Hello,

Our group runs laboratories in hospitals, and it buys, operates and repairs its own instruments. We need a benchtop blood coagulation analyzer with a rack sampler and a cap piercer, so that staff no longer open tubes by hand. We would put 400 a year into service. We expect to pay for an upper-middle-class instrument, but a day of standstill costs us more than a better part does. Our technicians must be able to change whatever wears on site, with hand tools.

The tubes are bar-coded citrate tubes, 13 x 75 mm with 16 mm caps, ten to a rack at 20 mm pitch. At least 40 must be able to wait unattended, and four urgent tubes, opened by hand, must be able to go first. We need 60 tests an hour at 37 °C, both clotting and colour tests, each read optically in 0.15 ml of liquid. Our cuvettes are 8 mm across and 30 mm high, with a 10 mm rim. We want to tip in 250 of them loose. At least 30 reagent vials, 22 x 45 mm, must stay at about 15 °C in a room of up to 30 °C.

Each place on the bench is 900 mm wide and 900 mm deep, with an aisle at its right-hand end. A shelf hangs 700 mm above the bench, and the covers must open under it. Two people and a trolley can handle 90 kg. There is a 230 V socket with a cord for a C14 inlet, from which the machine may draw 650 W. There is no water, drain or compressed air: rinse and waste bottles stand nearby on 4 mm hoses. Our host computer uses two nine-pin serial lines.

The machine must meet IEC 61010-1 and IEC 61010-2-101. Nobody may reach a needle or a moving arm during a run, and spilt blood must not get to the mains.

Kind regards

## Design

**What sixty tests an hour ask for**

One test a minute means that sampling, dosing, moving cuvettes and rinsing must overlap. Each test needs plasma from a closed tube, reagent at 37 °C, a clean cuvette and a well with light. Eight wells for clotting give each test eight minutes, and eleven incubation wells, beside the one for dosing, give it up to eleven more.

The loads are small except one. A cuvette weighs 3 g at most and a full rack about 0.2 kg. I assume 100 N to push a hollow needle through 5 mm of rubber, to be measured on real caps.

**Three small gantries over one deck**

One probe for plasma and reagent would have to rinse between the two within every minute. I therefore use two probe arms and a separate gripper, each with X, Y and Z axes. Racks, vials and wells can then stand in straight rows.

A reagent turntable loses. In one ring, thirty vials at 28 mm pitch need a circle of 30 x 28 / π = 267 mm, and another drive. A fixed block with 36 pockets is 172 mm square.

Both probe carriages share one 15 mm rail on a 12 mm aluminium beam. This saves depth, but the arms can't pass each other, and the controller must keep them apart. The cabinet is 780 mm wide and 500 mm deep, and the sampler stands 285 mm in front of it.

**Opening the cap without loading the arm**

The sample probe could pierce by itself. But 100 N at 0.45 m from the beam is 45 N m on one carriage, and the probe's Z motor gives only 0.18 N m / 5.1 mm = 35 N. So a separate piercer stands over the lane. Its 3.5 mm needle holds the cap open, and the 1.5 mm probe goes down inside it.

A screw with 6 mm lead drives the needle. At half the motor's torque and an assumed efficiency of 0.45 it gives 2π x 0.275 / 0.006 x 0.45 = 130 N; I rate it at 120 N. Four posts and two steel stands carry the force to the base, so the deck doesn't. A post under the tray props the tube, which I estimate will sink about 1 mm.

The funnel over the needle is 7 mm wide, so it catches a probe that is up to 2.7 mm off. The needle parks with its point inside a wash collar, above a 5.5 mm hole. Below the park it can only step upward unless sensors see both a rack and a cap.

**What moves the arms, and what bends**

The X motors give 0.55 N m / 6.37 mm = 86 N, of which I use 26 N at most. An arm of about 2 kg at 5 m/s² needs 10 N. The probes' Y motors give 41 N for a column of about 0.6 kg. The five racks of a full tray weigh 1 kg and rub with about 3 N, against 28 N from their drive.

The arm is a 6 x 58 mm plate on edge. With 6 N at 333 mm it sags 0.01 mm, and the column's weight beside it twists it by about 0.1 mm at the tip. The beam matters more: an arm stretched over the lane twists it with about 4 N m. For a plain bar that is, in mid-span, 4000 x 744 / (4 x 26000 x 66800) = 0.0004 rad, or 0.2 mm at the probe. The funnel takes the sideways part, and level sensing takes the height.

The twelve belts of the arms and rack drives have the same 2 mm pitch, toothed wedge and type of clamp, though not the same length. That keeps the set of spares small.

**Warm reagent, cold vials**

Reagent leaves the vial at 15 °C and must arrive at 37 °C. The reagent probe has a wide middle of 1.6 mm bore. Over 119 mm it holds 0.24 ml, so a whole 0.1 ml dose lies inside its 10 W heater. The dose takes up about 10 J; I expect about 4 s, to be tested.

The vial block stands on two thermoelectric coolers in series on 24 V, over a finned heat sink in a fan duct. Closed-cell foam covers it, and vacuum draws condensate from its pockets.

**Reading 0.15 ml**

In a 6.4 mm cuvette bore, 0.15 ml stands 4.7 mm high. The 2.2 mm beam starts 0.9 mm above the cuvette's floor, so its top lies 1.5 mm under the surface. Four wells pass filtered lamp light for colour tests. In the other eight, red LEDs shine in from the side and scattered light is read from below.

**Loose cuvettes in, single ones out**

Magazines would feed more surely, but someone would have to fill them. A scoop lifts cuvettes out of a hopper by their rims, and they slide down a track to a four-notch wheel that hands over one at a time. Fifteen strokes a minute serve one test, so one in fifteen must bring a cuvette, which is to be tested. A stirrer breaks bridges in the filling shaft.

**Processes for 400 a year**

The frame is 2 mm galvanised sheet, laser cut and bent, with pressed-in nuts. A welded frame would have to be machined after welding to carry the rails. Here the arms' rails lie on aluminium plates, profiled and tapped, and dowels set arms and columns square.

Housings with bosses and curved faces are moulded with draft in one main direction, and holes across it are drilled in a jig. The cuvette blocks are milled aluminium, black anodised against stray light. Motors, rails, belts, valves, compressor, supplies and display are bought.

**Cables, hoses and spills**

The probe arms' ribbons roll in a steel trough on the beam and are clipped at both ends of each loop. One compressor pushes rinse water at 1 bar and draws waste by vacuum, with a trap in the vacuum line. The deck's rear edge turns up 15 mm, and a sloping roof covers the supplies and the mains inlet.

**Building and repairing it**

The base is filled first, then the deck with its units, the beam with both arms, the boards and the rear panel. The sampler docks from the front, and piercer, covers and shield follow.

Ten screws free the top and rear covers, with both driver boards and the control board behind them. The needle rises 50 mm above its park and comes out with its hub, after one set screw and one hose. A sliding idler tensions each arm and rack belt. The waste box and the vacuum trap come out on the aisle side.

**Check against the brief**

- Place: met against 900 x 900 mm. It is 796 mm wide over handle and screw heads, and 798 mm deep over the hose nipples, which leaves about 100 mm for plugs and hoses.
- Shelf: met. It is 500 mm high closed and about 630 mm with the shield up, under a shelf at 700 mm.
- Mass: estimated at 78 kg against 90, to be weighed.
- Power: not shown, and to be measured. 21 A at 24 V and 2 A at 5 V make 514 W, or 643 W from the socket at an assumed 80 % efficiency, just under the 650 W. The supplies' real efficiency must be known before release: below 514 / 650 = 79 %, the controller must keep compressor and heaters from running together.
- Waiting tubes: met, five racks or 50 tubes against 40. Urgent tubes: met, five places against four. Opening their door stops all steppers.
- Vials: met, 36 places against 30. Holding 15 °C in a 30 °C room is to be tested.
- Cuvettes: about 300 by estimate, to be tested, as is how many stay behind in the hopper.
- 0.15 ml: the beam lies wholly in the liquid, but the reading is to be tested. 37 °C and sixty tests an hour: to be tested.
- Bottles, hoses and serial lines: met, with six barbed nipples for 4 mm hoses and two nine-pin sockets.
- Repair on site with hand tools: met for needle, boards, the arms' belts and the piercer. The piercer must be taken apart for its belt, so a spare one, ready built, belongs to the set of spares. With the shield up and the sampling cover off, four screws, three hoses and its cables free the old one. Not met for the valves for jets and drains, which stand deep under the deck. Those valves must move to a hatch in the rear panel, where room has to be found. Not shown for the compressor, whose diaphragms wear: it sits under its own cover below the deck, and a way out for it must be worked out. So must the steps for probes, syringes, lamp and rack belts.
- Needle and arms out of reach: not met, as a hand can enter the sampler's tunnel. Blood kept from the mains: to be tested.
- Both IEC standards: not met while a hand can reach the needle; the rest is to be tested. Shield, door and stop button act in hardware.
- Price class: not costed; parts and assembly must be priced for 400 a year before release.

Weak spots remain. The steppers have no encoders, so a lost step shows only at a home sensor or a crash switch. The controller must therefore check the count whenever an axis or a syringe passes its home sensor, and void the tests since the last good one. No Z axis has a brake, and a slide may sink when the stop button cuts the power. The probes and the gripper must each hang on a spring that carries the slide's weight, to be sized and then tested with the power off. The probes' springs must also last: three strokes a test, to draw, dose and rinse, make 180 an hour, each of up to 140 mm. The piercer needs none: its slide of about 0.2 kg turns the screw with at most 2 x 0.006 / 2π = 0.002 N m, and I assume that its motor holds 0.02 N m without current, to be tested too. The probes can't pass over the gripper, so the controller must hold one of them back there too. The sampler's tunnel stays open to a hand, so safety there rests on the parked needle and its gate. A lid over trays and lane must close it off, with a switch that stops the steppers as the shield's does; loading a rack then pauses the run. Its shape has to be worked out: the caps reach 202 mm above the bench and the edge of the urgent tubes' door lies at 207 mm, so a lid between them covers the recess by which that door is opened. The sampler's plug has only one way left for the switch, which must share a sensor's return or get a larger plug. The top cover is flat 1 mm sheet and is no shelf.

The model that follows still has no lid over the sampler and no springs on its slides, and its valves are where they were. Lid and springs hold up its release, because your staff could be pricked without them. The valves can follow, but before the yearly 400 are built.

design.py (build123d, millimetres) builds the pieces and their assembly, and ends with product, the parts list, where each made piece names the folder of its shop programs. Its other words: bodies: what moves as one, the first standing still; joins: how the copies of a body hold; joints: a tree, each at 0 in the pose drawn; stops: copies that meet at the end of a range; loops: pins that close a linkage; couples: gears, screws, belts and cables; springs: their two ends; cables: drawn only; order: each copy with the way it comes from, and how far; show: about six seconds of the product at work; bends: pressed aside as the other moves; yearly: how many are made in a year; spec: the ratings, loads, sizes and flows of such a product; drives: what moves each axis; tools: tool points with their payload. Part 1 of 7:

FILE: design.py
"""Benchtop blood coagulation analyzer: two probe arms, a cuvette gripper, a cap piercer and a rack sampler."""
import copy
import math
from dataclasses import dataclass
from functools import cache

from build123d import *


# ---------------------------------------------------------------- features
RIGHT, LEFT, REAR, FRONT, UP, DOWN = (1, 0, 0), (-1, 0, 0), (0, 1, 0), (0, -1, 0), (0, 0, 1), (0, 0, -1)
CUT = Mode.SUBTRACT
ON_BASE = (Align.CENTER, Align.CENTER, Align.MIN)
CLEARANCE = {2: 2.4, 2.9: 3.4, 3: 3.4, 4: 4.5, 5: 5.5, 6: 6.6}  # hole for each screw size
BOSS_PILOT = 2.3  # cored hole for a 2.9 thread-forming screw
BOND = 0.05  # play of a pin or bush that is set in retaining compound
LEAD_IN = 0.5  # chamfer at the mouth of a seat
DOWEL, DOWEL_TIGHT, DOWEL_FREE = 3, 2.99, 3.02  # a dowel, the reamed hole that it is pressed into, and the one that it slides into
DRAFT = 1  # degrees, on moulded walls
SLOPE = math.tan(math.radians(DRAFT))


def at(x=0, y=0, z=0, up=UP, along=None):
    """A place whose z axis points along up, and whose x axis points along along."""
    return Plane((x, y, z), x_dir=along or (REAR if abs(up[0]) > 0.9 else RIGHT), z_dir=up).location


def polar(radius, degrees, centre=(0, 0)):
    return centre[0] + radius * math.cos(math.radians(degrees)), centre[1] + radius * math.sin(math.radians(degrees))


def grid(xs, ys, zs=(0,)):
    return [(x, y, z) for x in xs for y in ys for z in zs]


def row(first, pitch, count):
    return [first + pitch * k for k in range(count)]


def centred(pitch, count=2, middle=0):
    return row(middle - pitch * (count - 1) / 2, pitch, count)


def across(axis, level):
    """The sketch plane across an axis: it shows (y, z) for x, (x, z) for y and (x, y) for z."""
    return {"x": Plane.YZ.offset(level), "y": Plane.XZ.offset(-level), "z": Plane.XY.offset(level)}[axis]


ALONG = {"x": RIGHT, "y": REAR, "z": UP}


def block(x0, x1, y0, y1, z0, z1, mode=Mode.ADD):
    with Locations(((x0 + x1) / 2, (y0 + y1) / 2, (z0 + z1) / 2)):
        Box(abs(x1 - x0), abs(y1 - y0), abs(z1 - z0), mode=mode)


def rounds(places, d, z0, z1, mode=Mode.ADD):
    """A cylinder from z0 to z1 along the z axis of each place."""
    with Locations(*[(p if isinstance(p, Location) else at(*p)) * Pos(0, 0, min(z0, z1)) for p in places]):
        Cylinder(d / 2, abs(z1 - z0), align=ON_BASE, mode=mode)


def bores(places, d, z0, z1):
    rounds(places, d, z0, z1, CUT)


def lead_ins(places, d):
    """Each place lies in the mouth of a bore, and points out of it."""
    with Locations(*[p * Pos(0, 0, -LEAD_IN) for p in places]):
        Cone(d / 2, d / 2 + LEAD_IN, LEAD_IN, align=ON_BASE, mode=CUT)


def outline(points, plane=Plane.XY):
    """A sketch through corners (u, v) or (u, v, radius)."""
    with BuildSketch(plane) as sketch:
        Polygon(*[p[:2] for p in points], align=None)
        for p in points:
            if len(p) > 2 and p[2]:
                fillet(sketch.vertices().sort_by_distance((p[0], p[1], 0))[0], p[2])
    return sketch.sketch


def corners(u0, u1, v0, v1, radius=0):
    return [(u0, v0, radius), (u1, v0, radius), (u1, v1, radius), (u0, v1, radius)]


def prism(axis, start, end, points, mode=Mode.ADD):
    extrude(outline(points, across(axis, start)), end - start, dir=ALONG[axis], mode=mode)


def window(axis, start, end, u0, u1, v0, v1, radius=2):
    prism(axis, start, end, corners(u0, u1, v0, v1, radius), CUT)


def slots(axis, start, end, centres, length, width, angle=0):
    with BuildSketch(across(axis, start)) as sketch:
        with Locations(*[c[:2] for c in centres]):
            SlotOverall(length, width, rotation=angle)
    extrude(sketch.sketch, end - start, dir=ALONG[axis], mode=CUT)


def drafted(axis, start, end, u0, u1, v0, v1, radius=0, mode=Mode.ADD, slope=SLOPE):
    """A moulded block or pocket: its size holds at start, and it narrows toward end."""
    lean = slope * abs(end - start)
    small = corners(u0 + lean, u1 - lean, v0 + lean, v1 - lean, radius and max(radius - lean, 0.3))
    loft([outline(corners(u0, u1, v0, v1, radius), across(axis, start)), outline(small, across(axis, end))], ruled=True, mode=mode)


def turned(points, mode=Mode.ADD):
    """Revolves corners (diameter, z) about the z axis."""
    revolve(outline([(p[0] / 2, *p[1:]) for p in points], Plane.XZ), Axis.Z, mode=mode)


def folded(axis, start, end, t, points, radius=None):
    """Bent sheet: points run along one face, and the thickness t lies to their left. The inside radius is t."""
    inner, line = radius or t, [Vector(*p) for p in points]
    ways = [(b - a).normalized() for a, b in zip(line, line[1:])]
    lefts = [Vector(-w.Y, w.X) for w in ways]
    near, far = [points[0]], [tuple(line[0] + lefts[0] * t)[:2]]
    for k in range(1, len(line) - 1):
        to_left = ways[k - 1].cross(ways[k]).Z > 0
        mitre = line[k] + (lefts[k - 1] + lefts[k]) * (t / (1 + lefts[k - 1].dot(lefts[k])))
        near.append((*points[k], inner + t * to_left))
        far.append((mitre.X, mitre.Y, inner + t * (not to_left)))
    prism(axis, start, end, [*near, points[-1], tuple(line[-1] + lefts[-1] * t)[:2], *far[::-1]])


# ---------------------------------------------------------------- screws
# Screws and set screws that end in metal go in with thread locker, but for those that pass through acrylic.
HEADS = {"Button": "ISO7380 M", "Cap": "ISO4762 M", "Countersunk": "ISO10642 M", "Tapping": "TAPPING "}


@dataclass
class Screws:
    """A pattern of like screws. Each place lies under a head, and its z axis points to the driver."""
    head: str
    d: float
    length: float
    places: list

    @property
    def name(self):
        return f"{self.head} screw {'' if self.head == 'Tapping' else 'M'}{self.d}x{self.length}"

    def seen_from(self, frame):
        return Screws(self.head, self.d, self.length, [frame * p for p in self.places])


def screws(d, length, up, points, head="Button"):
    return Screws(head, d, length, [at(*p, up=up) for p in points])


def clearance(*patterns):
    for pattern in patterns:
        bores(pattern.places, CLEARANCE[pattern.d], -pattern.length, 0)


def tapped(*patterns, beyond=2.5):
    for pattern in patterns:
        bores(pattern.places, pattern.d, -pattern.length - beyond, 0)


def bosses(pattern, start, end, d=7):
    """Moulded screw bosses from start to end below the screws' heads, cored for thread-forming screws."""
    with Locations(*[p * at(0, 0, -end) for p in pattern.places]):
        Cone(d / 2 + SLOPE * (end - start), d / 2, end - start, align=ON_BASE)
    bores(pattern.places, BOSS_PILOT, -min(end, pattern.length + 2), 0)


@cache
def make_screw(head, d, length):
    across_head, high = {"Button": (1.9 * d, 0.55 * d), "Cap": (1.5 * d + (0.8 if d < 3 else 1), d), "Countersunk": (2.24 * d, 0), "Tapping": (5.6, 2.2)}[head]
    tip = [(0, -length), (0.76 * d, -length), (d, 0.12 * d - length)]
    with BuildPart() as screw:
        if head == "Countersunk":
            turned([*tip, (d, -0.62 * d), (across_head, 0), (0, 0)])
        elif head == "Cap":
            turned([*tip, (d, 0), (across_head, 0), (across_head, high), (0, high)])
        else:
            turned([*tip, (d, 0), (across_head, 0), (across_head, 0.2 * high), (0.8 * across_head, 0.7 * high), (0.45 * across_head, high), (0, high)])
        with BuildSketch(Plane.XY.offset(high)):
            RegularPolygon(d / 3, 6, major_radius=False)
        extrude(amount=-0.35 * d, mode=CUT)
    return screw.part


NUTS = {2: (4, 1.6), 3: (5.5, 2.4), 4: (7, 3.2)}  # ISO 4032: across flats, height


@cache
def make_nut(d):
    with BuildPart() as nut:
        with BuildSketch():
            RegularPolygon(NUTS[d][0] / 2, 6, major_radius=False)
            Circle(d / 2, mode=CUT)
        extrude(amount=NUTS[d][1])
    return nut.part


STUD = {3: 4, 4: 6}  # length of a standoff's male thread


@cache
def make_standoff(d, length):
    with BuildPart() as pillar:
        with BuildSketch():
            RegularPolygon(NUTS[d][0] / 2, 6, major_radius=False)
        extrude(amount=length)
        rounds([at()], d, -STUD[d], 0)
        bores([at()], d, max(length - 10, 1), length)
    return pillar.part


CLINCH_NUTS = {3: (4.2, 6.3, 1.5), 4: (5.4, 7.9, 2)}  # self-clinching: shank, body, height
CLINCH_SHANK, CLINCH_BARREL = 0.9, {3: 4.2, 4: 7.1}


@cache
def make_clinch_nut(d):
    shank, body, high = CLINCH_NUTS[d]
    with BuildPart() as nut:
        turned([(d, -CLINCH_SHANK), (shank, -CLINCH_SHANK), (shank, 0), (body, 0), (body, high), (d, high)])
    return nut.part


@cache
def make_ring(inside, outside, long):
    with BuildPart() as ring:
        rounds([at()], outside, 0, long)
        bores([at()], inside, 0, long)
    return ring.part


# ---------------------------------------------------------------- parts list and assembly line
PIECES, PLACES, SOCKETS, CLINCHED, BODIES = {}, {}, {}, {}, {"frame": []}
JOINS, JOINTS, COUPLES, DRIVES, LOOPS, ENDS, SPRINGS, BENDS, TOOLS = ([] for _ in range(9))
COARSE = {2: 0.4, 3: 0.5, 4: 0.7, 5: 0.8, 6: 1}


def made(name, material, finish, **more):
    PIECES[name] = {"folder": name.lower().replace(" ", "_"), "material": material, "finish": finish, **more}


def bought(name, sold_as, material, finish, grams, **more):
    PIECES[name] = {"bought": sold_as, "material": material, "finish": finish, "grams": grams, **more}


def threads(d, points, way, deep, male=False):
    return [{"male": male, "d": d, "pitch": COARSE[d], "from": list(p), "to": [a + deep * b for a, b in zip(p, way)]} for p in points]


def nut(d):
    PIECES[f"Nut M{d}"] = {"bought": f"ISO4032 M{d}"}
    return f"Nut M{d}"


def standoff(d, length):
    name = f"Standoff M{d}x{length}"
    both = threads(d, [(0, 0, 0)], DOWN, STUD[d], True) + threads(d, [(0, 0, length)], DOWN, min(length - 1, 10))
    bought(name, f"hexagon standoff, male and female, M{d} x {length}", "brass", "nickel", round(d * d * length / 55, 1), threads=both)
    return name


def clinch_nuts(sheet, depth, *patterns):
    """Sheet has no threads of its own. These screws end in nuts that are pressed into its far face, depth below their heads."""
    for pattern in patterns:
        name = f"Clinch nut M{pattern.d}"
        PIECES[name] = {"bought": f"CLINCH M{pattern.d}"}
        CLINCHED.setdefault(sheet, []).append((name, CLINCH_NUTS[pattern.d][0], [p * at(0, 0, -depth, DOWN) for p in pattern.places], UP))


def clinch_standoffs(sheet, d, length, places):
    """The places lie on the sheet's far face, and point through it."""
    name = f"Clinch standoff M{d}x{length}"
    PIECES[name] = {"bought": f"STANDOFF M{d}x{length}"}
    CLINCHED.setdefault(sheet, []).append((name, CLINCH_BARREL[d], places, DOWN))


def clinch_studs(sheet, places):
    """The places lie on the sheet's far face, where the heads end flush."""
    PIECES["Clinch stud M4x10"] = {"bought": "STUD M4x10"}
    CLINCHED.setdefault(sheet, []).append(("Clinch stud M4x10", 4, places, DOWN))


def clinch_holes(sheet, t):
    for _, d, places, way in CLINCHED[sheet]:
        bores(places, d, 0, -t * way[2])


class Bench:
    """A station of the assembly line. It notes each copy's place, its body and the way that it goes in."""

    def __init__(self, name, frame=Location(), body="frame"):
        self.name, self.frame, self.body, self.steps = name, frame, body, []

    def within(self, frame=Location(), body=None):
        view = copy.copy(self)
        view.frame, view.body = self.frame * frame, body or self.body
        return view

    def point(self, x=0, y=0, z=0):
        return [round(v, 3) for v in (self.frame * Pos(x, y, z)).position]

    def way(self, direction):
        return [round(v, 6) for v in (self.frame * Pos(*direction)).position - self.frame.position]

    def stop(self, x, y, z, way):
        """A point on a cable, and the way that it runs there."""
        return [self.body, self.point(x, y, z), self.way(way)]

    def lay(self, piece, place=Location(), body=None):
        PLACES.setdefault(piece, []).append(self.frame * (place if isinstance(place, Location) else at(*place)))
        name = f"{piece}-{len(PLACES[piece])}"
        BODIES.setdefault(body or self.body, []).append(name)
        return name

    def step(self, names, way=UP, travel=120, **more):
        self.steps.append({"put": list(names), **({"from": self.way(way), "travel": travel} if way and self.steps else {}), **more})
        return names

    def put(self, piece, place=Location(), way=UP, body=None, **more):
        return self.step([self.lay(piece, place, body)], way, **more)[0]

    def put_sheet(self, piece, way=UP, **more):
        """A sheet piece, whose nuts and standoffs go in first, on the press."""
        press = self.aside(f"{piece.lower()} {len(PLACES.get(piece, ())) + 1}")
        sheet = press.put(piece)
        for name, _, places, side in CLINCHED[piece]:
            joined("press", sheet, *press.within(places[0]).step([press.lay(name, place) for place in places], side, 4 if side == UP else 20))
        self.take(press, way, **more)
        return sheet

    def put_all(self, piece, places, way=UP, **more):
        return self.step([self.lay(piece, place) for place in places], way, **more)

    def put_unit(self, place, *parts, way=UP, **more):
        """The parts of one bought unit, each a name or (name, body)."""
        return self.step([self.lay(part, place) if isinstance(part, str) else self.lay(part[0], place, part[1]) for part in parts], way, **more)

    def drive(self, *patterns, body=None, way=UP, **more):
        for pattern in patterns:
            PIECES.setdefault(pattern.name, {"bought": f"{HEADS[pattern.head]}{pattern.d}x{pattern.length}"})
            names = self.within(pattern.places[0]).step([self.lay(pattern.name, place, body) for place in pattern.places], way, pattern.length + 20, **more)
        return names

    def take(self, other, way=UP, **more):
        self.steps.append({"group": other.name, "steps": other.steps})
        self.step(["@" + other.name], way, **more)

    def aside(self, name, body=None):
        return Bench(name, self.frame, body or self.body)

    def joint(self, name, kind, moves, point, axis, **more):
        JOINTS.append({"name": name, "type": kind, "on": self.body, "moves": moves, "at": self.point(*point), "axis": self.way(axis), **more})


def copies(piece, shape):
    return [place * shape for place in PLACES[piece]]


def joined(kind, first, *others):
    JOINS.extend([first, other, kind] for other in others)


def press_dowels(bench, piece, length, places, proud):
    """The places lie in the piece's face, and point out of it."""
    name = f"Dowel {DOWEL}x{length}"
    PIECES[name] = {"bought": f"ISO2338 {DOWEL}x{length}"}
    joined("press", piece, *bench.within(places[0]).step([bench.lay(name, place * Pos(0, 0, proud - length)) for place in places], UP, 15))


def dowel_holes(places, deep):
    """The holes of the mating piece, which lies on that face."""
    bores(places, DOWEL_FREE, 0, deep)
    lead_ins([place * at(up=DOWN) for place in places], DOWEL_FREE)


# ---------------------------------------------------------------- motors, rails and belts
@dataclass(frozen=True)
class Motor:
    """A NEMA stepper: flange on z = 0, shaft toward +z, socket toward -y."""
    name: str
    side: float
    length: float
    pitch: float
    pilot: float
    shaft: float
    reach: float
    torque: float
    grams: float

    @property
    def holes(self):
        return grid(centred(self.pitch), centred(self.pitch))

    @property
    def flanged(self):
        return self.side > 50


NEMA14 = Motor("NEMA 14 motor", 35, 34, 26, 22, 5, 22, 0.18, 166)
NEMA17 = Motor("NEMA 17 motor", 42.3, 34, 31, 22, 5, 24, 0.26, 216)
NEMA17_LONG = Motor("NEMA 17 long motor", 42.3, 40, 31, 22, 5, 24, 0.42, 276)
NEMA23 = Motor("NEMA 23 motor", 56.4, 41, 47.14, 38.1, 6.35, 21, 0.55, 444)
MOTOR_THREAD, MOTOR_FLANGE, MOTOR_SOCKET, SHAFT_FLAT = 4.5, 5, 5, 0.5
for motor in (NEMA14, NEMA17, NEMA17_LONG, NEMA23):
    label = f"stepper motor {motor.side:.0f} x {motor.length}, 1.8 degrees, 1.3 A, D shaft {motor.shaft}, {motor.torque} N m"
    bought(motor.name, label, "laminated steel", "black paint", motor.grams, threads=[] if motor.flanged else threads(3, motor.holes, DOWN, MOTOR_THREAD))
    bought(motor.name + " shaft", label, "stainless steel 303", "ground steel", 5)


@cache
def make_motor(motor):
    with BuildPart() as case:
        Box(motor.side, motor.side, motor.length, align=(Align.CENTER, Align.CENTER, Align.MAX))
        chamfer(case.edges().filter_by(Axis.Z), 4)
        turned([(0, 0), (motor.pilot, 0), (motor.pilot, 2 - LEAD_IN), (motor.pilot - 2 * LEAD_IN, 2), (0, 2)])
        block(-8, 8, -motor.side / 2 - MOTOR_SOCKET, 0, -motor.length, 9 - motor.length)  # keyed six-way socket
        block(-6.5, 6.5, -motor.side / 2 - MOTOR_SOCKET, -motor.side / 2, 2 - motor.length, 7 - motor.length, CUT)
        bores([at()], motor.shaft + 0.1, -20, 2)
        if motor.flanged:
            bores(motor.holes, 5.1, -MOTOR_FLANGE, 0)
            for x, y, _ in motor.holes:
                block(x * 0.8, x * 1.3, y * 0.8, y * 1.3, -motor.length, -MOTOR_FLANGE, CUT)
        else:
            bores(motor.holes, 3, -MOTOR_THREAD, 0)
    return case.part


@cache
def make_motor_shaft(motor):
    with BuildPart() as shaft:
        rounds([at()], motor.shaft, -19.8, motor.reach)
        block(-4, 4, motor.shaft / 2 - SHAFT_FLAT, 4, 3, motor.reach, CUT)
    return shaft.part


@dataclass(frozen=True)
class Guide:
    """A miniature profile rail along x, seated on z = 0, and its carriage."""
    size: int
    rail_high: float
    sink: float
    pitch: float
    high: float
    wide: float
    long: float
    bolt_x: float
    bolt_y: float
    belt_run: float  # from the rail to the near run of its belt
    grams_a_mm: float
    grams: float

    def bolts(self, x=0, z=0):
        return grid(centred(self.bolt_x, 2, x), centred(self.bolt_y), [self.high + z])

    def holes(self, length):
        return centred(self.pitch, int((length - 10) // self.pitch) + 1)


MGN9 = Guide(9, 6.5, 3.5, 20, 10, 20, 29, 10, 15, 16, 0.38, 16)
MGN12 = Guide(12, 8, 4.5, 25, 13, 27, 35, 15, 20, 18, 0.65, 34)
MGN12_LONG = Guide(12, 8, 4.5, 25, 13, 27, 45.4, 20, 20, 18, 0.65, 54)
MGN15 = Guide(15, 10, 4.5, 40, 16, 32, 42, 20, 25, 20.5, 1.06, 59)
CARRIAGE_THREAD, OVERRUN = 3.5, 1


def rail_section(guide, play=0):
    w, h = guide.size / 2 + play, guide.rail_high
    half = [(w, -play), (w, 0.45 * h), (w - 0.8, 0.58 * h), (w - 0.8, 0.68 * h), (w, 0.8 * h), (w, h + play)]
    return [*half, *[(-y, z) for y, z in half[::-1]]]


@cache
def make_rail(guide, length):
    with BuildPart() as rail:
        prism("x", -length / 2, length / 2, rail_section(guide))
        with Locations(*grid(guide.holes(length), [0], [guide.rail_high])):
            CounterBoreHole(1.75, 3, guide.sink)
    return rail.part


@cache
def make_carriage(guide):
    gap = guide.high - guide.size * 2 / 3 - 2
    with BuildPart() as carriage:
        block(5 - guide.long / 2, guide.long / 2 - 5, -guide.wide / 2, guide.wide / 2, gap, guide.high)
        block(-guide.long / 2, guide.long / 2, 0.3 - guide.wide / 2, guide.wide / 2 - 0.3, gap, guide.high - 0.4)  # end caps
        prism("x", -guide.long, guide.long, rail_section(guide, 0.05), CUT)
        bores(guide.bolts(), 3, -CARRIAGE_THREAD, 0)
    return carriage.part


def linear_guide(name, guide, length):
    label = f"profile rail and carriage miniature {guide.size}, {'long' if guide is MGN12_LONG else 'standard'}, {length:g} long"
    bought(name + " rail", label, "bearing steel", "ground steel", round(guide.grams_a_mm * length))
    bought(name + " carriage", label, "bearing steel", "ground steel", guide.grams, threads=threads(3, guide.bolts(), DOWN, CARRIAGE_THREAD))


# A stop is a steel pin in a bonded sleeve. It stands higher than its rail, so that it meets the carriage's end, and lower than what the carriage carries.
STOP_D, STOP_PIN, STOP_FLANGE, STOP_THREAD, STOP_STUD, STOP_KEY = 10, 5, 1.5, 4, 5, 2.5
STOP_HIGH = {"Rail stop": 12, "Beam stop": 15}
for piece, stop_high in STOP_HIGH.items():
    label = f"stop pin {STOP_D} x {stop_high} with urethane sleeve, 90 Shore A, hexagon socket, M{STOP_THREAD} stud"
    bought(piece, label, "rubber", "black rubber", round(stop_high / 16, 1))
    bought(piece + " pin", label, "steel", "zinc steel", round(stop_high / 4, 1), threads=threads(STOP_THREAD, [(0, 0, 0)], DOWN, STOP_STUD, True))


def make_rail_stop(high):
    with BuildPart() as sleeve:
        turned([(STOP_PIN, STOP_FLANGE), (STOP_D, STOP_FLANGE), (STOP_D, high, 0.5), (STOP_PIN, high)])
    return sleeve.part


def make_rail_stop_pin(high):
    with BuildPart() as pin:
        stud = [(0, -STOP_STUD), (STOP_THREAD - 2 * LEAD_IN, -STOP_STUD), (STOP_THREAD, LEAD_IN - STOP_STUD), (STOP_THREAD, 0)]
        turned([*stud, (STOP_D - 1, 0), (STOP_D - 1, STOP_FLANGE), (STOP_PIN, STOP_FLANGE), (STOP_PIN, high), (0, high)])
        with BuildSketch(Plane.XY.offset(high)):
            RegularPolygon(STOP_KEY / 2, 6, major_radius=False)
        extrude(amount=-STOP_KEY, mode=CUT)
    return pin.part


# GT2 belt, 6 wide. Every belt runs at one height over its plate, so that all axes share clamp, idler and sensor.
BELT_PITCH, BELT_WIDE, BELT_BACK, BELT_LAND, BELT_TOOTH, BELT_Z = 2, 6, 0.38, 0.25, 0.7, 7
BELT_SLACK = 0.6
PULLEY_FACE, PULLEY_FLANGE, PULLEY_HUB = 7, 1, 7
CLAMP_SEAT, CLAMP_LONG, CLAMP_BOLTS, CLAMP_BOLT_Y, FLAG_Y = 13, 22, 15, 3.7, 21.5
SENSOR_SCREW, SENSOR_PEG, SENSOR_FOOT, SENSOR_LEAD, LEAD_HOLE, IDLER_TRAVEL = (7.5, 3.6), (7.5, -3.6), 3, 19, 6.5, 4


def pitch_radius(teeth):
    return teeth * BELT_PITCH / (2 * math.pi)


def flange_d(teeth):
    return {16: 13, 20: 16, 30: 23}[teeth]


def toothed_wheel(teeth, z):
    """The teeth and both flanges of a pulley, from z up."""
    tip = pitch_radius(teeth) - BELT_LAND
    with BuildSketch(Plane.XY.offset(z + PULLEY_FLANGE)) as gear:
        Circle(tip)
        with PolarLocations(tip - 0.1, teeth):
            Circle(0.65, mode=CUT)
    extrude(gear.sketch, PULLEY_FACE)
    rounds([(0, 0, z), (0, 0, z + PULLEY_FLANGE + PULLEY_FACE)], flange_d(teeth), 0, PULLEY_FLANGE)


def pulley_name(teeth, bore):
    name = f"Pulley {teeth}T bore {bore}"
    bought(name, f"flanged toothed pulley, 2 mm pitch, {teeth} teeth, bore {bore}, for one set screw", "aluminium 6061", "aluminium", teeth / 4, threads=threads(3, [(0, bore / 2, PULLEY_HUB / 2)], REAR, (flange_d(teeth) - bore) / 2))
    return name


@cache
def make_pulley(teeth, bore):
    with BuildPart() as pulley:
        rounds([at()], flange_d(teeth), 0, PULLEY_HUB)
        toothed_wheel(teeth, PULLEY_HUB)
        bores([at()], bore, 0, 20)
        bores([at(0, 0, PULLEY_HUB / 2, REAR)], 3, 0, flange_d(teeth))
    return pulley.part


PIECES["Set screw"] = {"bought": "ISO4026 M3x4"}


@cache
def make_set_screw():
    with BuildPart() as screw:
        turned([(0, -4), (2, -4), (3, -3.5), (3, 0), (0, 0)])
        with BuildSketch():
            RegularPolygon(0.75, 6, major_radius=False)
        extrude(amount=-2, mode=CUT)
    return screw.part


def fit_pulley(bench, teeth, bore, hub_up, body, belt_z=BELT_Z, way=UP):
    """Slides a pulley on to a D shaft that stands on the bench's z axis, and drives its set screw on to the flat."""
    middle = PULLEY_HUB + PULLEY_FLANGE + PULLEY_FACE / 2
    place = at(0, 0, belt_z + middle, DOWN, LEFT) if hub_up else at(0, 0, belt_z - middle)
    pulley = bench.put(pulley_name(teeth, bore), place, way, body, travel=40)
    bench.put("Set screw", place * at(0, bore / 2 - SHAFT_FLAT + 4, PULLEY_HUB / 2, REAR), REAR, body)
    return pulley


for teeth in (16, 20):
    label = f"idler pulley GT2, {teeth} teeth, on two shielded ball bearings, with M3 stud"
    bought(f"Idler {teeth}T", label, "aluminium 6061", "aluminium", teeth / 5)
    bought(f"Idler {teeth}T stud", label, "stainless steel 303", "stainless steel", 2.5, threads=threads(3, [(0, 0, 0)], UP, 8))


@cache
def make_idler(teeth):
    with BuildPart() as idler:
        toothed_wheel(teeth, BELT_Z - PULLEY_FACE / 2 - PULLEY_FLANGE)
        bores([at()], 5.06, 0, 12)
    return idler.part


@cache
def make_idler_stud():
    with BuildPart() as stud:
        turned([(3, 0), (9, 0), (9, 2.4), (5, 2.4), (5, 11.6), (7, 11.6), (7, 12.2), (0, 12.2), (0, 8), (3, 8)])
    return stud.part


@cache
def make_belt(teeth, centres, phase=0, slack=BELT_SLACK):
    """Round two like pulleys, centres apart along x. phase: how far its teeth are moved along, to lie in those of the wedge."""
    r = pitch_radius(teeth) + slack / 2
    land, tip = r - BELT_LAND, r - BELT_LAND - BELT_TOOTH
    run = [(x + dx, y) for x in row(2 + phase, BELT_PITCH, int((centres - phase) / BELT_PITCH) - 1) for dx, y in ((-0.65, land), (0, tip), (0.65, land))]
    with BuildPart() as belt:
        with BuildSketch(Plane.XY.offset(-BELT_WIDE / 2)):
            with Locations((centres / 2, 0)):
                SlotCenterToCenter(centres, 2 * (r + BELT_BACK))
            with BuildLine():
                Polyline((0, land), *run, (centres, land))
                ThreePointArc((centres, land), (centres + land, 0), (centres, -land))
                Polyline((centres, -land), *[(x, -y) for x, y in run[::-1]], (0, -land))
                ThreePointArc((0, -land), (-land, 0), (0, land))
            make_face(mode=CUT)
        extrude(amount=BELT_WIDE)
    return belt.part


BELTS = {}


def timing_belt(name, teeth, centres, phase=0):
    length, BELTS[name] = round(2 * centres + teeth * BELT_PITCH), (teeth, centres, phase)
    bought(name + " belt", f"timing belt round-tooth 2 mm, 6 wide, {length} long", "rubber", "black rubber", round(length * 0.0074, 1), flexible=True)


# The belt's pitch line is y = 0. Two screws draw a toothed wedge up along the clamp's heel, until it seats on the web: it then squeezes the belt's back by a quarter against the jaw.
CLAMP_DEEP, CLAMP_WEB, CLAMP_JAW, CLAMP_HEEL = 9.6, 2.4, (-3, -0.25), (6.1, 8.8)  # jaw and heel: their two faces, at the web
WEDGE_ANGLE, WEDGE_CREST, WEDGE_GROOVE, WEDGE_TEETH = 8, 0.1, (1.2, 0.6, 0.85), 11  # a groove: its mouth, floor and depth
WEDGE_HEEL = CLAMP_HEEL[0] + (CLAMP_DEEP - CLAMP_WEB) * math.tan(math.radians(WEDGE_ANGLE))
FLAG_T, FLAG_DEEP, FLAG_TAILS = 1.4, 8.5, {"Belt clamp": 0, "Long belt clamp": 30}
for piece in FLAG_TAILS:
    made(piece, "acetal (POM)", "black plastic")
made("Belt wedge", "zinc", "zinc")


def make_belt_clamp(tail=0):
    """Its fin is the flag for the home sensor. A tail keeps the sensor dark where the travel goes on past it."""
    end, (near, far) = CLAMP_LONG / 2, centred(FLAG_T, 2, FLAG_Y)
    lean = SLOPE * (CLAMP_DEEP - CLAMP_WEB)
    with BuildPart() as clamp:
        prism("z", -CLAMP_WEB, 0, corners(-end, end, CLAMP_JAW[0], far))
        if tail:
            prism("z", -CLAMP_WEB, 0, [(-end, far), (-end - tail, far), (-end - tail, near - 2), (-end, near - 7)])
        drafted("z", -CLAMP_WEB, -CLAMP_DEEP, -end, end, *CLAMP_JAW)
        loft([outline(corners(-end, end, *CLAMP_HEEL), across("z", -CLAMP_WEB)), outline(corners(lean - end, end - lean, WEDGE_HEEL, CLAMP_HEEL[1] - lean), across("z", -CLAMP_DEEP))], ruled=True)
        drafted("z", -CLAMP_WEB, -FLAG_DEEP, -end - tail, end, near, far)
        bores(grid(centred(CLAMP_BOLTS), [CLAMP_BOLT_Y]), CLEARANCE[3] + 0.4, -CLAMP_WEB, 0)
    return clamp.part


@cache
def belt_wedge_casting():
    """Its grooves have the belt's pitch, and pinch its teeth on both flanks."""
    end, (mouth, floor, deep) = CLAMP_LONG / 2 + 0.5, WEDGE_GROOVE
    with BuildPart() as wedge:
        for z, lean, heel in ((-CLAMP_DEEP, 0, WEDGE_HEEL), (-CLAMP_WEB, SLOPE * (CLAMP_DEEP - CLAMP_WEB), CLAMP_HEEL[0])):
            crest, wider = WEDGE_CREST + lean, 0.7 * lean
            groove = (-mouth / 2 - wider, crest), (-floor / 2 - wider, crest + deep), (floor / 2 + wider, crest + deep), (mouth / 2 + wider, crest)
            teeth = [(x + dx, y) for x in centred(BELT_PITCH, WEDGE_TEETH) for dx, y in groove]
            with BuildSketch(across("z", z)):
                Polygon((lean - end, crest), *teeth, (end - lean, crest), (end - lean, heel), (lean - end, heel), align=None)
        loft(ruled=True)
        drafted("z", -CLAMP_WEB, 1.5 - CLAMP_DEEP, -4.2, 4.2, 2.4, 4.8, 0.8, CUT, 2.5 * SLOPE)
        with Locations(*grid(centred(CLAMP_BOLTS), [CLAMP_BOLT_Y], [-CLAMP_DEEP])):
            Cone(0.85, 1.15, CLAMP_DEEP - CLAMP_WEB, align=ON_BASE, mode=CUT)  # cored, to be drilled and tapped
    return wedge.part


def make_belt_wedge():
    with BuildPart() as wedge:
        add(belt_wedge_casting())
        bores(grid(centred(CLAMP_BOLTS), [CLAMP_BOLT_Y]), 3, -CLAMP_DEEP, 0)
    return wedge.part


bought("Home sensor", "slotted optical sensor 5 V, 5 mm gap, with three-way plug", "PC", "black plastic", 1.5)


@cache
def make_home_sensor():
    with BuildPart() as sensor:
        block(-3, 11, -6.7, 6.7, 0, SENSOR_FOOT)
        block(-3, 3, -6.7, 6.7, 3, 10)
        block(-3, 3, -2.5, 2.5, 3, 10, CUT)
        bores([SENSOR_SCREW], 3.2, 0, SENSOR_FOOT)
        rounds([SENSOR_PEG], 2, -1.8, 0)
    return sensor.part


bought("Lead bush", f"push-in rubber cable bush for a {LEAD_HOLE} hole, 6 long", "rubber", "black rubber", 0.2)


@cache
def make_lead_bush():
    with BuildPart() as bush:
        turned([(4.5, -6), (LEAD_HOLE - 0.6, -6), (LEAD_HOLE + 0.4, -5.4), (LEAD_HOLE + 0.4, 0), (8.5, 0), (8.5, 0.8), (4.5, 0.8)])
    return bush.part


def fit_bush(bench, plate, place):
    joined("press", plate, bench.within(place).put("Lead bush", travel=20))


GROMMETS = {12: (8, 16, 1), 25: (19, 31, 3)}  # by hole: bore, flange, grams


@cache
def make_cable_grommet(hole):
    bore, flange, _ = GROMMETS[hole]
    with BuildPart() as grommet:
        turned([(bore, 2), (flange, 2, 0.8), (flange, 0), (hole, 0), (hole, -2), (flange - 1.5, -2), (hole, -4), (bore, -4)])
    return grommet.part


def fit_grommets(bench, sheet, hole, places):
    bore, _, grams = GROMMETS[hole]
    bought(f"Grommet {hole}", f"push-in rubber grommet for a {hole} mm hole, {hole} x {bore}, 2 mm panel", "rubber", "black rubber", grams, flexible=True)
    for place in places:
        joined("snap", bench.within(place).put(f"Grommet {hole}", travel=8), sheet)


def sensor_screw(place):
    return screws(3, 8, UP, [(*SENSOR_SCREW, SENSOR_FOOT)]).seen_from(place)


def sensor_seat(place, lead_hole=True):
    tapped(sensor_screw(place), beyond=8)
    bores([place * at(*SENSOR_PEG)], 2.2, -12, 0)
    if lead_hole:
        bores([place * at(SENSOR_LEAD)], LEAD_HOLE, -12, 0)


def note_leads(joint, drive, motor, sensor):
    """Where an axis' cable enters its motor, where the sensor's cores leave it, and where its home sensor stands."""
    SOCKETS[joint] = *[drive.stop(x, -motor.side / 2 - MOTOR_SOCKET, 4.5 - motor.length, REAR) for x in (0, 5)], sensor


def stock_length(least):
    return next(n for n in (5, 6, 8, 10, 12, 16, 20, 25) if n >= least)


@dataclass(frozen=True)
class BeltAxis:
    """A linear axis on a plate: rail and belt in front, stepper behind. x runs along the travel from its middle, z = 0 is the plate's face."""
    name: str
    guide: Guide
    motor: Motor
    teeth: int
    travel: float
    plate: float
    side: int  # the belt lies toward +y or -y
    motor_x: float
    idler_x: float
    home_x: float
    socket: float = 0  # the motor is turned by this about its shaft
    rail: tuple = ()  # middle and length, where two carriages share one rail
    clamp: str = "Belt clamp"

    @property
    def rail_x(self):
        return self.rail[0] if self.rail else 0

    @property
    def rail_length(self):
        return self.rail[1] if self.rail else self.travel + self.guide.long + 2 * OVERRUN

    @property
    def belt_y(self):
        return self.side * (self.guide.belt_run + pitch_radius(self.teeth))

    @property
    def centres(self):
        return abs(self.motor_x - self.idler_x)

    @property
    def motor_place(self):
        return Pos(self.motor_x, self.belt_y, -min(self.plate, 7)) * Rot(0, 0, self.socket)

    @property
    def sensor_place(self):
        return at(self.home_x, self.side * (self.guide.belt_run + FLAG_Y), 0, UP, LEFT if self.home_x > 0 else RIGHT)

    @property
    def stops(self):
        return screws(STOP_THREAD, STOP_STUD, UP, grid(centred(self.rail_length + STOP_D, 2, self.rail_x), [0]))

    @property
    def rail_screws(self):
        seat, holes = self.guide.rail_high - self.guide.sink, self.guide.holes(self.rail_length)
        return screws(3, stock_length(seat + (3 if self.guide is MGN9 else 4)), UP, [(self.rail_x + x, 0, seat) for x in sorted({*holes[::2], holes[-1]})], "Cap")

    @property
    def motor_screws(self):
        if self.motor.flanged:
            return screws(4, 10, DOWN, [(x, y, -MOTOR_FLANGE) for x, y, _ in self.motor.holes], "Cap").seen_from(self.motor_place)
        return screws(3, stock_length(self.plate + 3), UP, [(x, y, self.plate) for x, y, _ in self.motor.holes]).seen_from(self.motor_place)

    @property
    def idler_screw(self):
        return screws(3, stock_length(self.plate + 4), DOWN, [(self.idler_x, self.belt_y, -self.plate)])

    def carriage_screws(self, over, x=0):
        return screws(3, stock_length(over + 2.5), UP, self.guide.bolts(x, over))

    def clamp_screws(self, over, x=0):
        """over: how far the heads lie above the clamp."""
        return screws(3, stock_length(over + CLAMP_WEB + 4.5), UP, grid(centred(CLAMP_BOLTS, 2, x), [self.side * (self.guide.belt_run + CLAMP_BOLT_Y)], [CLAMP_SEAT + over]))

    def seats(self, frame=Location(), rail=True):
        """Cuts the holes for this axis in the plate that is being built."""
        if rail:
            tapped(self.rail_screws.seen_from(frame), beyond=6)
            tapped(self.stops.seen_from(frame), beyond=self.plate - STOP_STUD)
        bores([frame * at(self.motor_x, self.belt_y)], self.motor.pilot + 0.2, -self.plate, 0)
        if self.plate > FRAME_T:
            lead_ins([frame * self.motor_place * at(up=DOWN)], self.motor.pilot + 0.2)
        (tapped if self.motor.flanged else clearance)(self.motor_screws.seen_from(frame))
        with BuildSketch(Plane(frame * at(self.idler_x, self.belt_y))) as slot:  # the idler slides here to tension the belt
            SlotCenterToCenter(IDLER_TRAVEL, CLEARANCE[3])
        extrude(slot.sketch, -self.plate, mode=CUT)
        sensor_seat(frame * self.sensor_place, self.guide is not MGN9)

    def fit(self, bench, plate, joint, x, span, speed, shared=False, **more):
        """Builds the axis on its plate, with the carriage at x; span is the controller's range. Gives the carriage's bench."""
        moving, rotor, wheel = joint + " slide", joint + " motor", joint + " idler"
        first = min(self.motor_x, self.idler_x)
        timing_belt(self.name, self.teeth, self.centres, (x - first) % BELT_PITCH)
        drive = bench.aside(rotor + " unit").within(self.motor_place)
        case, shaft = drive.put_unit(at(), self.motor.name, (self.motor.name + " shaft", rotor))
        pulley = fit_pulley(drive, self.teeth, self.motor.shaft, not self.motor.flanged, rotor, BELT_Z + min(self.plate, 7))
        bench.take(drive, DOWN)
        bench.drive(self.motor_screws)
        if not shared:
            self.lay_rail(bench, [(x, moving)])
        hub = at(self.idler_x, self.belt_y)
        idler = bench.put_unit(hub, f"Idler {self.teeth}T stud", (f"Idler {self.teeth}T", wheel))[1]
        bench.drive(self.idler_screw)
        bench.put("Home sensor", self.sensor_place)
        bench.drive(sensor_screw(self.sensor_place))
        if self.guide is not MGN9:
            fit_bush(bench, plate, self.sensor_place * at(SENSOR_LEAD))
        belt = bench.put(self.name + " belt", at(first, self.belt_y + self.side * BELT_SLACK / 2, BELT_Z), None, in_place="threaded")
        grip = at(x, self.side * self.guide.belt_run, CLAMP_SEAT, UP, (self.side, 0, 0))
        wedge, clamp = (bench.put(piece, grip, body=moving, travel=30) for piece in ("Belt wedge", self.clamp))
        bench.joint(joint, "slide", moving, (x, 0, self.guide.high), RIGHT, range=list(span), **more)
        bench.joint(rotor, "hinge", rotor, (self.motor_x, self.belt_y, BELT_Z), UP)
        bench.joint(wheel, "hinge", wheel, (self.idler_x, self.belt_y, BELT_Z), UP)
        COUPLES.append({"follows": rotor, "drive": joint, "between": [pulley, wedge], "belt": belt})
        COUPLES.append({"follows": wheel, "drive": rotor, "between": [idler, pulley], "belt": belt})
        note_leads(joint, drive, self.motor, bench.within(self.sensor_place))
        peak = self.motor.torque * 1000 / pitch_radius(self.teeth)
        DRIVES.append({"joint": joint, "by": [case, shaft], "rated": round(min(peak / 2, 26)), "peak": round(peak), "speed": speed})
        return bench.within(at(x), moving)

    def lay_rail(self, bench, carriages):
        linear_guide(self.name, self.guide, self.rail_length)
        blocks = bench.step([bench.lay(self.name + " rail", at(self.rail_x)), *[bench.lay(self.name + " carriage", at(x), body) for x, body in carriages]])[1:]
        pattern = self.rail_screws
        for place in pattern.places:  # a carriage is pushed along to uncover the screw below it
            near = {name: place.position.X - x for name, (x, _) in zip(blocks, carriages) if abs(place.position.X - x) < self.guide.long / 2 + 4}
            shift = (self.guide.long / 2 + 5) * (1 if place.position.X < self.rail_x else -1)
            bench.drive(Screws("Cap", 3, pattern.length, [place]), **({"aside": {name: bench.way((gap + shift, 0, 0)) for name, gap in near.items()}} if near else {}))
        bumper = "Beam stop" if self.guide is MGN15 else "Rail stop"
        for place in self.stops.places:
            bench.put_unit(place, bumper + " pin", bumper, travel=30)


# ---------------------------------------------------------------- main sizes
WIDTH, DEPTH, TOP, SKIRT = 780, 500, 492, 35  # the cabinet; its front face is y = 0, and its covers end at SKIRT
COVER_T, FRAME_T, WALL = 1, 2, 3  # covers, frame sheet, mouldings
BEND = 2 * FRAME_T  # outside radius of the frame's bends
POST = 25  # the left cover's front flange
SHIELD_X, SHIELD_Z = (26, 474), (207, 486)
BEZEL_X, PANEL_TOP, PANEL_HIGH, PANEL_DEEP = (476, WIDTH), 209.5, 256, 10
SAMPLER_X, SAMPLER_FRONT, SAMPLER_Z = (85, 665), -285, (22, 137)
LANE_Y, TRAY_Z, TUBE_PITCH = -25, 116, 20
INNER_X = (18, WIDTH - 18)  # between the side frames
DECK_Z = 170
FRONT_WALL_Y = PANEL_DEEP + FRAME_T  # its rear face
FRAME_REAR = DEPTH - FRAME_T
BEAM_Y, BEAM_Z, BEAM_T, BEAM_HALF = 427, 400, 12, 58  # the probes' X beam
SAMPLING_X, PIERCER_STROKE = 340, 100  # here the needle opens a cap, and the sample probe goes down through it
PIERCE = 50  # the needle parks this far over its lowest place, with its point inside the wash collar; the rest of the stroke is for changing it
PARK_Y = 38  # both probes park over their rinse cups
SAMPLE_PARK_X, REAGENT_PARK_X = 70, 620
GRIPPER_PARK = (465, 168)  # over the dosing well
RELEASE = 20  # the gripper draws back by this to let go of a cuvette; its fingers are clear of the rim after 12
WELL_TOP, WELL_FLOOR = 200, 182
CUVETTE_D, CUVETTE_RIM, CUVETTE_HIGH, CUVETTE_LIP = 8, 10, 30, 1.5

STEEL, STAINLESS, ALLOY, ACETAL = "galvanised steel DX51D", "stainless steel 304", "aluminium 6061-T6", "acetal (POM)"
OFF_WHITE, CREAM, SMOKE = "#d3d6d2", "#d6d5c3", "#0e0e12"


# ---------------------------------------------------------------- the three arms
# Homing: the Z axes go up. The probes go to their Y sensors, on the lane in front of the gripper: forward if the sensor is clear, rearward if it is dark,
# as it is from there to the front end of the travel. The X axes and the gripper follow. The piercer goes last: until then it stays down, where a raised probe clears its hub.
ARM_T, Z_PLATE_T, SADDLE_T, SPACER_T = 6, 5, 5, 3
ARM_OFFSET, ARM_DROP, ARM_ROOT = 31, 10, 7  # an arm's face from its X carriage; its rail below the X rail; its end from the carriage
SADDLE_BELOW, SADDLE_ABOVE, SADDLE_REACH, SADDLE_TAIL, SADDLE_BOSS, SADDLE_LIP = 38, 31, 50, 19, 11.5, 3
COLUMN_TAB = (18, 6, 26)  # it carries a ribbon clip: below and above the Z motor's axis, and out from the rail
AXIS_EDGES = (-10, 48)  # a plate's edges, across its rail toward the belt
ARM_CLIP = (41, 11)  # on an arm's back, from its motor and its rail
PULLEY_ROOM = 22  # from the end of travel to a pulley
PROBE_REACH, PROBE_Z, FINGER_Y, FINGER_REACH = 65, 19, 7, 62  # tool points from the Z carriage

SAMPLE_X = BeltAxis("Sample X", MGN15, NEMA23, 20, 400, BEAM_T, -1, -245, 364, -200, 180, (75, 598))
REAGENT_X = BeltAxis("Reagent X", MGN15, NEMA23, 20, 450, BEAM_T, 1, 265, -353, 225)
PROBE_Y = BeltAxis("Probe Y", MGN12, NEMA17, 20, 320, ARM_T, -1, 160 + PULLEY_ROOM, -160 - PULLEY_ROOM, -125, clamp="Long belt clamp")
PROBE_LIFT = BeltAxis("Probe Z", MGN9, NEMA14, 16, 140, Z_PLATE_T, -1, 70 + PULLEY_ROOM, -70 - PULLEY_ROOM, 70)
GRIPPER_X = BeltAxis("Gripper X", MGN12, NEMA17_LONG, 20, 240, ARM_T, 1, -156, 120 + PULLEY_ROOM, -120, 180)
GRIPPER_Y = BeltAxis("Gripper Y", MGN12, NEMA17, 20, 200, ARM_T, 1, 100 + PULLEY_ROOM, -100 - PULLEY_ROOM, -100, 180)
GRIPPER_LIFT = BeltAxis("Gripper Z", MGN9, NEMA14, 16, 55, Z_PLATE_T, 1, 27.5 + PULLEY_ROOM, -27.5 - PULLEY_ROOM, 27.5, 180)

@dataclass(frozen=True)
class Arm:
    """A cantilever on an X carriage: saddle, arm plate with the Y axis, Z plate with the Z axis. Its tool faces left or right, as y.side says."""
    name: str
    x: BeltAxis
    y: BeltAxis
    z: BeltAxis
    lift: float  # the middle of the Z travel above the Y rail

    @property
    def end(self):
        return self.y.motor_x + PULLEY_ROOM

    @property
    def y_frame(self):
        """On the X carriage."""
        return at(self.y.side * ARM_OFFSET, -ARM_DROP, self.x.guide.high + ARM_ROOT + self.end, (self.y.side, 0, 0), DOWN)

    @property
    def z_frame(self):
        """On the Y carriage."""
        return at(0, self.y.side * self.lift, self.y.guide.high + Z_PLATE_T, UP, (0, self.y.side, 0))

    @property
    def root_screws(self):
        return screws(4, 16, UP, grid([self.end - 11, self.end - 31], [-self.y.side * 11, -self.y.side * 22]))

    @property
    def root_dowels(self):
        return [at(x, -self.y.side * 16.5, -ARM_T) for x in (self.end - 4, self.end - 38)]

    @property
    def column_dowels(self):
        """On the Y carriage: they bear on its ground side, and so set the column plumb."""
        return [at(x, -self.y.side * (self.y.guide.wide + DOWEL) / 2, self.y.guide.high, DOWN) for x in centred(16)]

    @property
    def column_clip(self):
        return at(self.z.motor_x + (COLUMN_TAB[1] - COLUMN_TAB[0]) / 2, -self.z.side * (COLUMN_TAB[2] - 7))

    @property
    def clamp_over(self):
        return self.x.guide.high + SADDLE_T - CLAMP_SEAT

    def saddle(self, *axes):
        """Its lower lip bears on the carriage's ground side. Its boss carries the arm on two dowels."""
        guide, side, leg = self.x.guide, self.y.side, ARM_OFFSET - ARM_T
        with BuildPart() as saddle:
            prism("z", guide.high - SADDLE_LIP, guide.high + SADDLE_T, corners(-side * SADDLE_TAIL, side * leg, -SADDLE_BELOW, SADDLE_ABOVE, 3))
            block(-leg, leg, -guide.wide / 2, guide.wide / 2 + 0.5 if guide.high > CLAMP_SEAT else SADDLE_ABOVE, guide.high - SADDLE_LIP, guide.high, CUT)
            prism("z", guide.high + SADDLE_T, guide.high + SADDLE_REACH, corners(side * (leg - SADDLE_BOSS), side * leg, -SADDLE_BELOW, -ARM_DROP, 3))
            clearance(self.x.carriage_screws(SADDLE_T), *[axis.clamp_screws(self.clamp_over) for axis in axes])
            tapped(self.root_screws.seen_from(self.y_frame))
            bores([self.y_frame * place for place in self.root_dowels], DOWEL_TIGHT, -SADDLE_BOSS, 0)
        return saddle.part

    def arm_plate(self, *patterns):
        low, high, tip, root = AXIS_EDGES[0], AXIS_EDGES[1], self.y.idler_x - 8, ARM_DROP - SADDLE_BELOW
        shape = [(tip, low, 3), (self.end - 62, low, 8), (self.end - 44, root, 5), (self.end, root, 2), (self.end, high, 2), (tip, high, 3)]
        with BuildPart() as plate:
            prism("z", -ARM_T, 0, [(x, self.y.side * y, r) for x, y, r in shape])
            self.y.seats()
            clearance(self.root_screws)
            dowel_holes(self.root_dowels, ARM_T)
            tapped(*[pattern.seen_from(self.y_frame.inverse()) for pattern in patterns])
        return plate.part

    def z_plate(self):
        foot, top, (below, above, out) = self.z.idler_x - 8, self.z.motor_x + 18, COLUMN_TAB
        tab = [(self.z.motor_x - below, -12, 4.5), (self.z.motor_x - below, -out, 3), (self.z.motor_x + above, -out, 3), (self.z.motor_x + above, -12, 4.5)]
        with BuildPart() as plate:
            prism("z", -Z_PLATE_T, 0, [(x, self.z.side * y, r) for x, y, r in ((foot, -12, 3), *tab, (top, -12, 3), (top, 46, 3), (foot, 46, 3))])
            self.z.seats()
            clearance(*[p.seen_from(self.z_frame.inverse()) for p in (self.y.carriage_screws(Z_PLATE_T), self.y.clamp_screws(Z_PLATE_T))])
            bores([self.z_frame.inverse() * place for place in self.column_dowels], DOWEL_TIGHT, -Z_PLATE_T, 0)
        return plate.part

    def fit(self, carriage, axis, joint, y, y_span, z_span, speeds, tool, **more):
        """Builds the arm on an X carriage, with the Y carriage at y and the Z carriage at the top. Gives the saddle."""
        seat = carriage.aside(joint + " saddle unit")
        saddle = seat.put(self.name + " saddle")
        press_dowels(seat, saddle, 12, [self.y_frame * place for place in self.root_dowels], ARM_T)
        carriage.take(seat)
        carriage.drive(axis.carriage_screws(SADDLE_T), axis.clamp_screws(self.clamp_over))
        arm = carriage.aside(joint + " arm").within(self.y_frame)
        plate = arm.put(self.name + " arm")
        slide = self.y.fit(arm, plate, joint + " y", y, y_span, speeds[0], **more)
        fit_clip(arm, plate, at(self.y.motor_x - ARM_CLIP[0], self.y.side * ARM_CLIP[1], -ARM_T, DOWN))
        column = slide.aside(joint + " column").within(self.z_frame)
        plate = column.put(self.name + " column")
        press_dowels(column, plate, 8, [self.z_frame.inverse() * place for place in self.column_dowels], 3)
        fit_clip(column, plate, self.column_clip)
        head = self.z.fit(column, plate, joint + " z", self.z.travel / 2, z_span, speeds[1])
        slide.take(column)
        slide.drive(self.y.carriage_screws(Z_PLATE_T), self.y.clamp_screws(Z_PLATE_T))
        head.steps = slide.steps
        tool(head, joint)
        HEADS_AT[joint] = head
        carriage.take(arm, None, path=[carriage.way((self.y.side * (ARM_T + 2), 0, 0)), carriage.way((0, 0, 60))])
        carriage.drive(self.root_screws.seen_from(self.y_frame))
        return saddle


def fit_clip(bench, piece, place):
    joined("glue", piece, bench.within(place).put("Ribbon clip", travel=20))


HEADS_AT = {}
PROBE = Arm("Probe", SAMPLE_X, PROBE_Y, PROBE_LIFT, -24)
GRIPPER = Arm("Gripper", GRIPPER_X, GRIPPER_Y, GRIPPER_LIFT, 19)
for cantilever in (PROBE, GRIPPER):
    made(cantilever.name + " saddle", ALLOY, "aluminium")
    made(cantilever.name + " arm", ALLOY, "aluminium")
    made(cantilever.name + " column", ALLOY, "aluminium")

# On a probe arm's X carriage: the bracket that holds the moving end of its ribbons over the trough.
CABLE_ARM_FOOT, CABLE_ARM_SHELF, CABLE_ARM_X, CABLE_ARM_Z = AXIS_EDGES[1] - ARM_DROP, 76, (-34, -14, 12), (-23, 26, 62)
CABLE_ARM_SCREWS = screws(3, 8, REAR, grid([ARM_T / 2 - ARM_OFFSET], [CABLE_ARM_FOOT + FRAME_T], [38, 52]))
made("Cable arm", STEEL, "zinc steel")


def make_cable_arm():
    (toe, web, edge), (rear, middle, front) = CABLE_ARM_X, CABLE_ARM_Z
    with BuildPart() as bracket:
        folded("z", middle, front, FRAME_T, [(toe, CABLE_ARM_FOOT), (web, CABLE_ARM_FOOT), (web, CABLE_ARM_SHELF), (edge, CABLE_ARM_SHELF)])
        prism("y", CABLE_ARM_SHELF, CABLE_ARM_SHELF + FRAME_T, [(web + 8, middle), (web + 8, rear, 3), (edge, rear, 3), (edge, middle)])
        clearance(CABLE_ARM_SCREWS)
    return bracket.part


def make_probe_saddle():
    return PROBE.saddle(SAMPLE_X, REAGENT_X)


def make_probe_arm():
    return PROBE.arm_plate(CABLE_ARM_SCREWS)


def make_probe_column():
    return PROBE.z_plate()


def make_gripper_saddle():
    return GRIPPER.saddle(GRIPPER_X)


def make_gripper_arm():
    return GRIPPER.arm_plate()


def make_gripper_column():
    return GRIPPER.z_plate()


made("Carriage spacer", STEEL, "zinc steel")


def make_carriage_spacer():
    with BuildPart() as spacer:
        prism("z", MGN9.high, CLAMP_SEAT, corners(-12, 12, -12.5, 12.5, 2))
        bores(MGN9.bolts(), CLEARANCE[3], 0, SPACER_T)
    return spacer.part


# The X beam and the gripper's plate. A tool's x follows from its carriage's by the plates and carriages between them.
TOOL_STACK = ARM_OFFSET + MGN12.high + Z_PLATE_T
SAMPLE_FRAME = at(SAMPLE_PARK_X + TOOL_STACK + PROBE_Z + SAMPLE_X.travel / 2, BEAM_Y, BEAM_Z, FRONT)
REAGENT_FRAME = at(REAGENT_PARK_X + TOOL_STACK + PROBE_Z - REAGENT_X.travel / 2, BEAM_Y, BEAM_Z, FRONT)
GRIPPER_RAIL_Z, GRIPPER_PLATE_Y, GRIPPER_PLATE_X = 272, BEAM_Y + BEAM_T, (274, 608)
GRIPPER_FRAME = at(GRIPPER_PARK[0] - RELEASE - TOOL_STACK - FINGER_REACH + GRIPPER_X.travel / 2, GRIPPER_PLATE_Y, GRIPPER_RAIL_Z, FRONT)
GRIPPER_PLATE_TIES = screws(4, 12, REAR, grid(centred(130, 3, 453), [GRIPPER_PLATE_Y + ARM_T], [BEAM_Z - BEAM_HALF + 8]))
GRIPPER_PLATE_FEET = screws(3, 10, DOWN, grid(centred(130, 3, 453), [GRIPPER_PLATE_Y + ARM_T / 2], [DECK_Z - FRAME_T]))


def through_frames(length, points):
    """Screws from outside through the left and the right side frame, at (y, z)."""
    return [screws(4, length, way, [(x, y, z) for y, z in points]) for way, x in ((LEFT, INNER_X[0] - FRAME_T), (RIGHT, INNER_X[1] + FRAME_T))]


BEAM_SCREWS = through_frames(12, [(BEAM_Y + BEAM_T / 2, z) for z in row(BEAM_Z - 48, 16, 3)])
RACK_PILLAR, RACK_POSTS = 15, grid(centred(235, 3, 410), [BEAM_Y + BEAM_T], [375, 440])  # they carry the board rack
TROUGH_X, TROUGH_Y, TROUGH_Z = (75, 750), centred(34, 2, BEAM_Y + BEAM_T / 2), (BEAM_Z + BEAM_HALF, BEAM_Z + BEAM_HALF + 10)
TROUGH_SCREWS = screws(3, 6, UP, grid(centred(180, 4, 400), [BEAM_Y + BEAM_T / 2], [TROUGH_Z[0] + COVER_T]))
made("Ribbon trough", STAINLESS, "stainless steel")
made("Beam", ALLOY, "aluminium")
made("Gripper plate", ALLOY, "aluminium")


def make_beam():
    with BuildPart() as beam:
        block(*INNER_X, BEAM_Y, BEAM_Y + BEAM_T, BEAM_Z - BEAM_HALF, BEAM_Z + BEAM_HALF)
        SAMPLE_X.seats(SAMPLE_FRAME)
        REAGENT_X.seats(REAGENT_FRAME, rail=False)
        for axis, frame in ((SAMPLE_X, SAMPLE_FRAME), (REAGENT_X, REAGENT_FRAME)):
            x, y, z = (frame * axis.motor_place).position
            window("y", y, BEAM_Y + BEAM_T, x - 29.5, x + 29.5, z - axis.side * 35, z + axis.side * 45, 4.5)  # the motor's seat
            tapped(axis.motor_screws.seen_from(frame), beyond=4)
        tapped(*BEAM_SCREWS, TROUGH_SCREWS)
        tapped(GRIPPER_PLATE_TIES, screws(4, STUD[4], REAR, RACK_POSTS), beyond=7)
    return beam.part


def make_ribbon_trough():
    """The ribbons and metering lines of both probe arms roll in it, each arm's in its own lane."""
    (y0, y1), (low, high) = TROUGH_Y, TROUGH_Z
    with BuildPart() as trough:
        folded("x", *TROUGH_X, COVER_T, [(y0, high), (y0, low), (y1, low), (y1, high)])
        clearance(TROUGH_SCREWS)
    return trough.part


def make_gripper_plate():
    with BuildPart() as plate:
        prism("y", GRIPPER_PLATE_Y, GRIPPER_PLATE_Y + ARM_T, corners(*GRIPPER_PLATE_X, DECK_Z, BEAM_Z - BEAM_HALF + 16, 2))
        window("y", GRIPPER_PLATE_Y, GRIPPER_PLATE_Y + ARM_T, 350, 556, 192, 240, 10)
        GRIPPER_X.seats(GRIPPER_FRAME)
        clearance(GRIPPER_PLATE_TIES)
        tapped(GRIPPER_PLATE_FEET)
    return plate.part


# The probe head, on its Z carriage: x points up. A probe that hits something lifts its holder against the spring and the crash switch.
HEAD_HALF, HEAD_THIN, HEAD_THICK, HEAD_STEP = 12, 17, 25, -28
HOLDER_D, HOLDER_LAND, HOLDER_PLAY, HOLDER_FLANGE, CRASH_TRAVEL, LAND_TOP, SPRING_SEAT = 6, 9, 0.04, 22, 3, 3, 18  # stem and land guide the holder at both ends of the head
PROBE_D, PROBE_BORE, PROBE_TIP, PROBE_TOP = 1.5, 0.5, -159, 34
# The reagent probe has a wide middle that holds 0.24 ml, so that a whole dose lies inside its heater. 10 W warm 0.1 ml from 15 to 40 degrees in about 4 s; the tip takes 3 degrees back.
CHAMBER_D, CHAMBER_BORE, CHAMBER_Z, CHAMBER_LAP, HEATER_D = 2.5, 1.6, (-141, -16), 3, 5
PROBE_TUBES = {"Probe": (PROBE_D, PROBE_BORE, PROBE_TIP, PROBE_TOP), "Reagent stem": (PROBE_D, PROBE_BORE, CHAMBER_Z[1] - CHAMBER_LAP, PROBE_TOP),
               "Reagent chamber": (CHAMBER_D, CHAMBER_BORE, *CHAMBER_Z), "Reagent tip": (PROBE_D, PROBE_BORE, PROBE_TIP, CHAMBER_Z[0] + CHAMBER_LAP)}  # outside, bore, from, to
HOLDER_PLACE = at(-HEAD_HALF, -PROBE_REACH, PROBE_Z, RIGHT, UP)
SWITCH_PLACE = at(-HEAD_HALF, -55, HEAD_THICK)
HEAD_CLIP = at(4, -38, HEAD_THICK)
SWITCH_HOLES = grid([3.5], centred(6.5))
SWITCH_SCREWS = screws(2, 10, UP, [(x, y, 6) for x, y, _ in SWITCH_HOLES], "Cap").seen_from(SWITCH_PLACE)
HEAD_SCREWS = (PROBE_LIFT.carriage_screws(HEAD_THIN - MGN9.high), PROBE_LIFT.clamp_screws(HEAD_THIN - CLAMP_SEAT))
BOARD_T, LEVEL_BOARD, LEVEL_PILLAR = 1.6, (-12, 32, -27, 9), 6
LEVEL_HOLES = [(0, 0), (0, -20.5)]
made("Probe head", ALLOY, "aluminium")
made("Probe holder", "PC", "white plastic")
for piece in PROBE_TUBES:
    made(piece, "stainless steel 316", "stainless steel")
made("Crash spring", STAINLESS, "stainless steel")
made("Level board", "FR4", "green")
PIECES["E-clip"] = {"bought": "DIN6799 5"}
bought("Probe heater", "probe heater sleeve 2.5 x 5 x 120, 24 V 10 W, with thermistor and thermal fuse", "silicone", "#b5502d plastic", 3)
bought("Crash switch", "subminiature microswitch 13 x 6, lever, 5 V", "PA6", "black plastic", 1)
bought("Crash switch lever", "subminiature microswitch 13 x 6, lever, 5 V", "stainless spring steel 301", "stainless steel", 0.1, flexible=True)
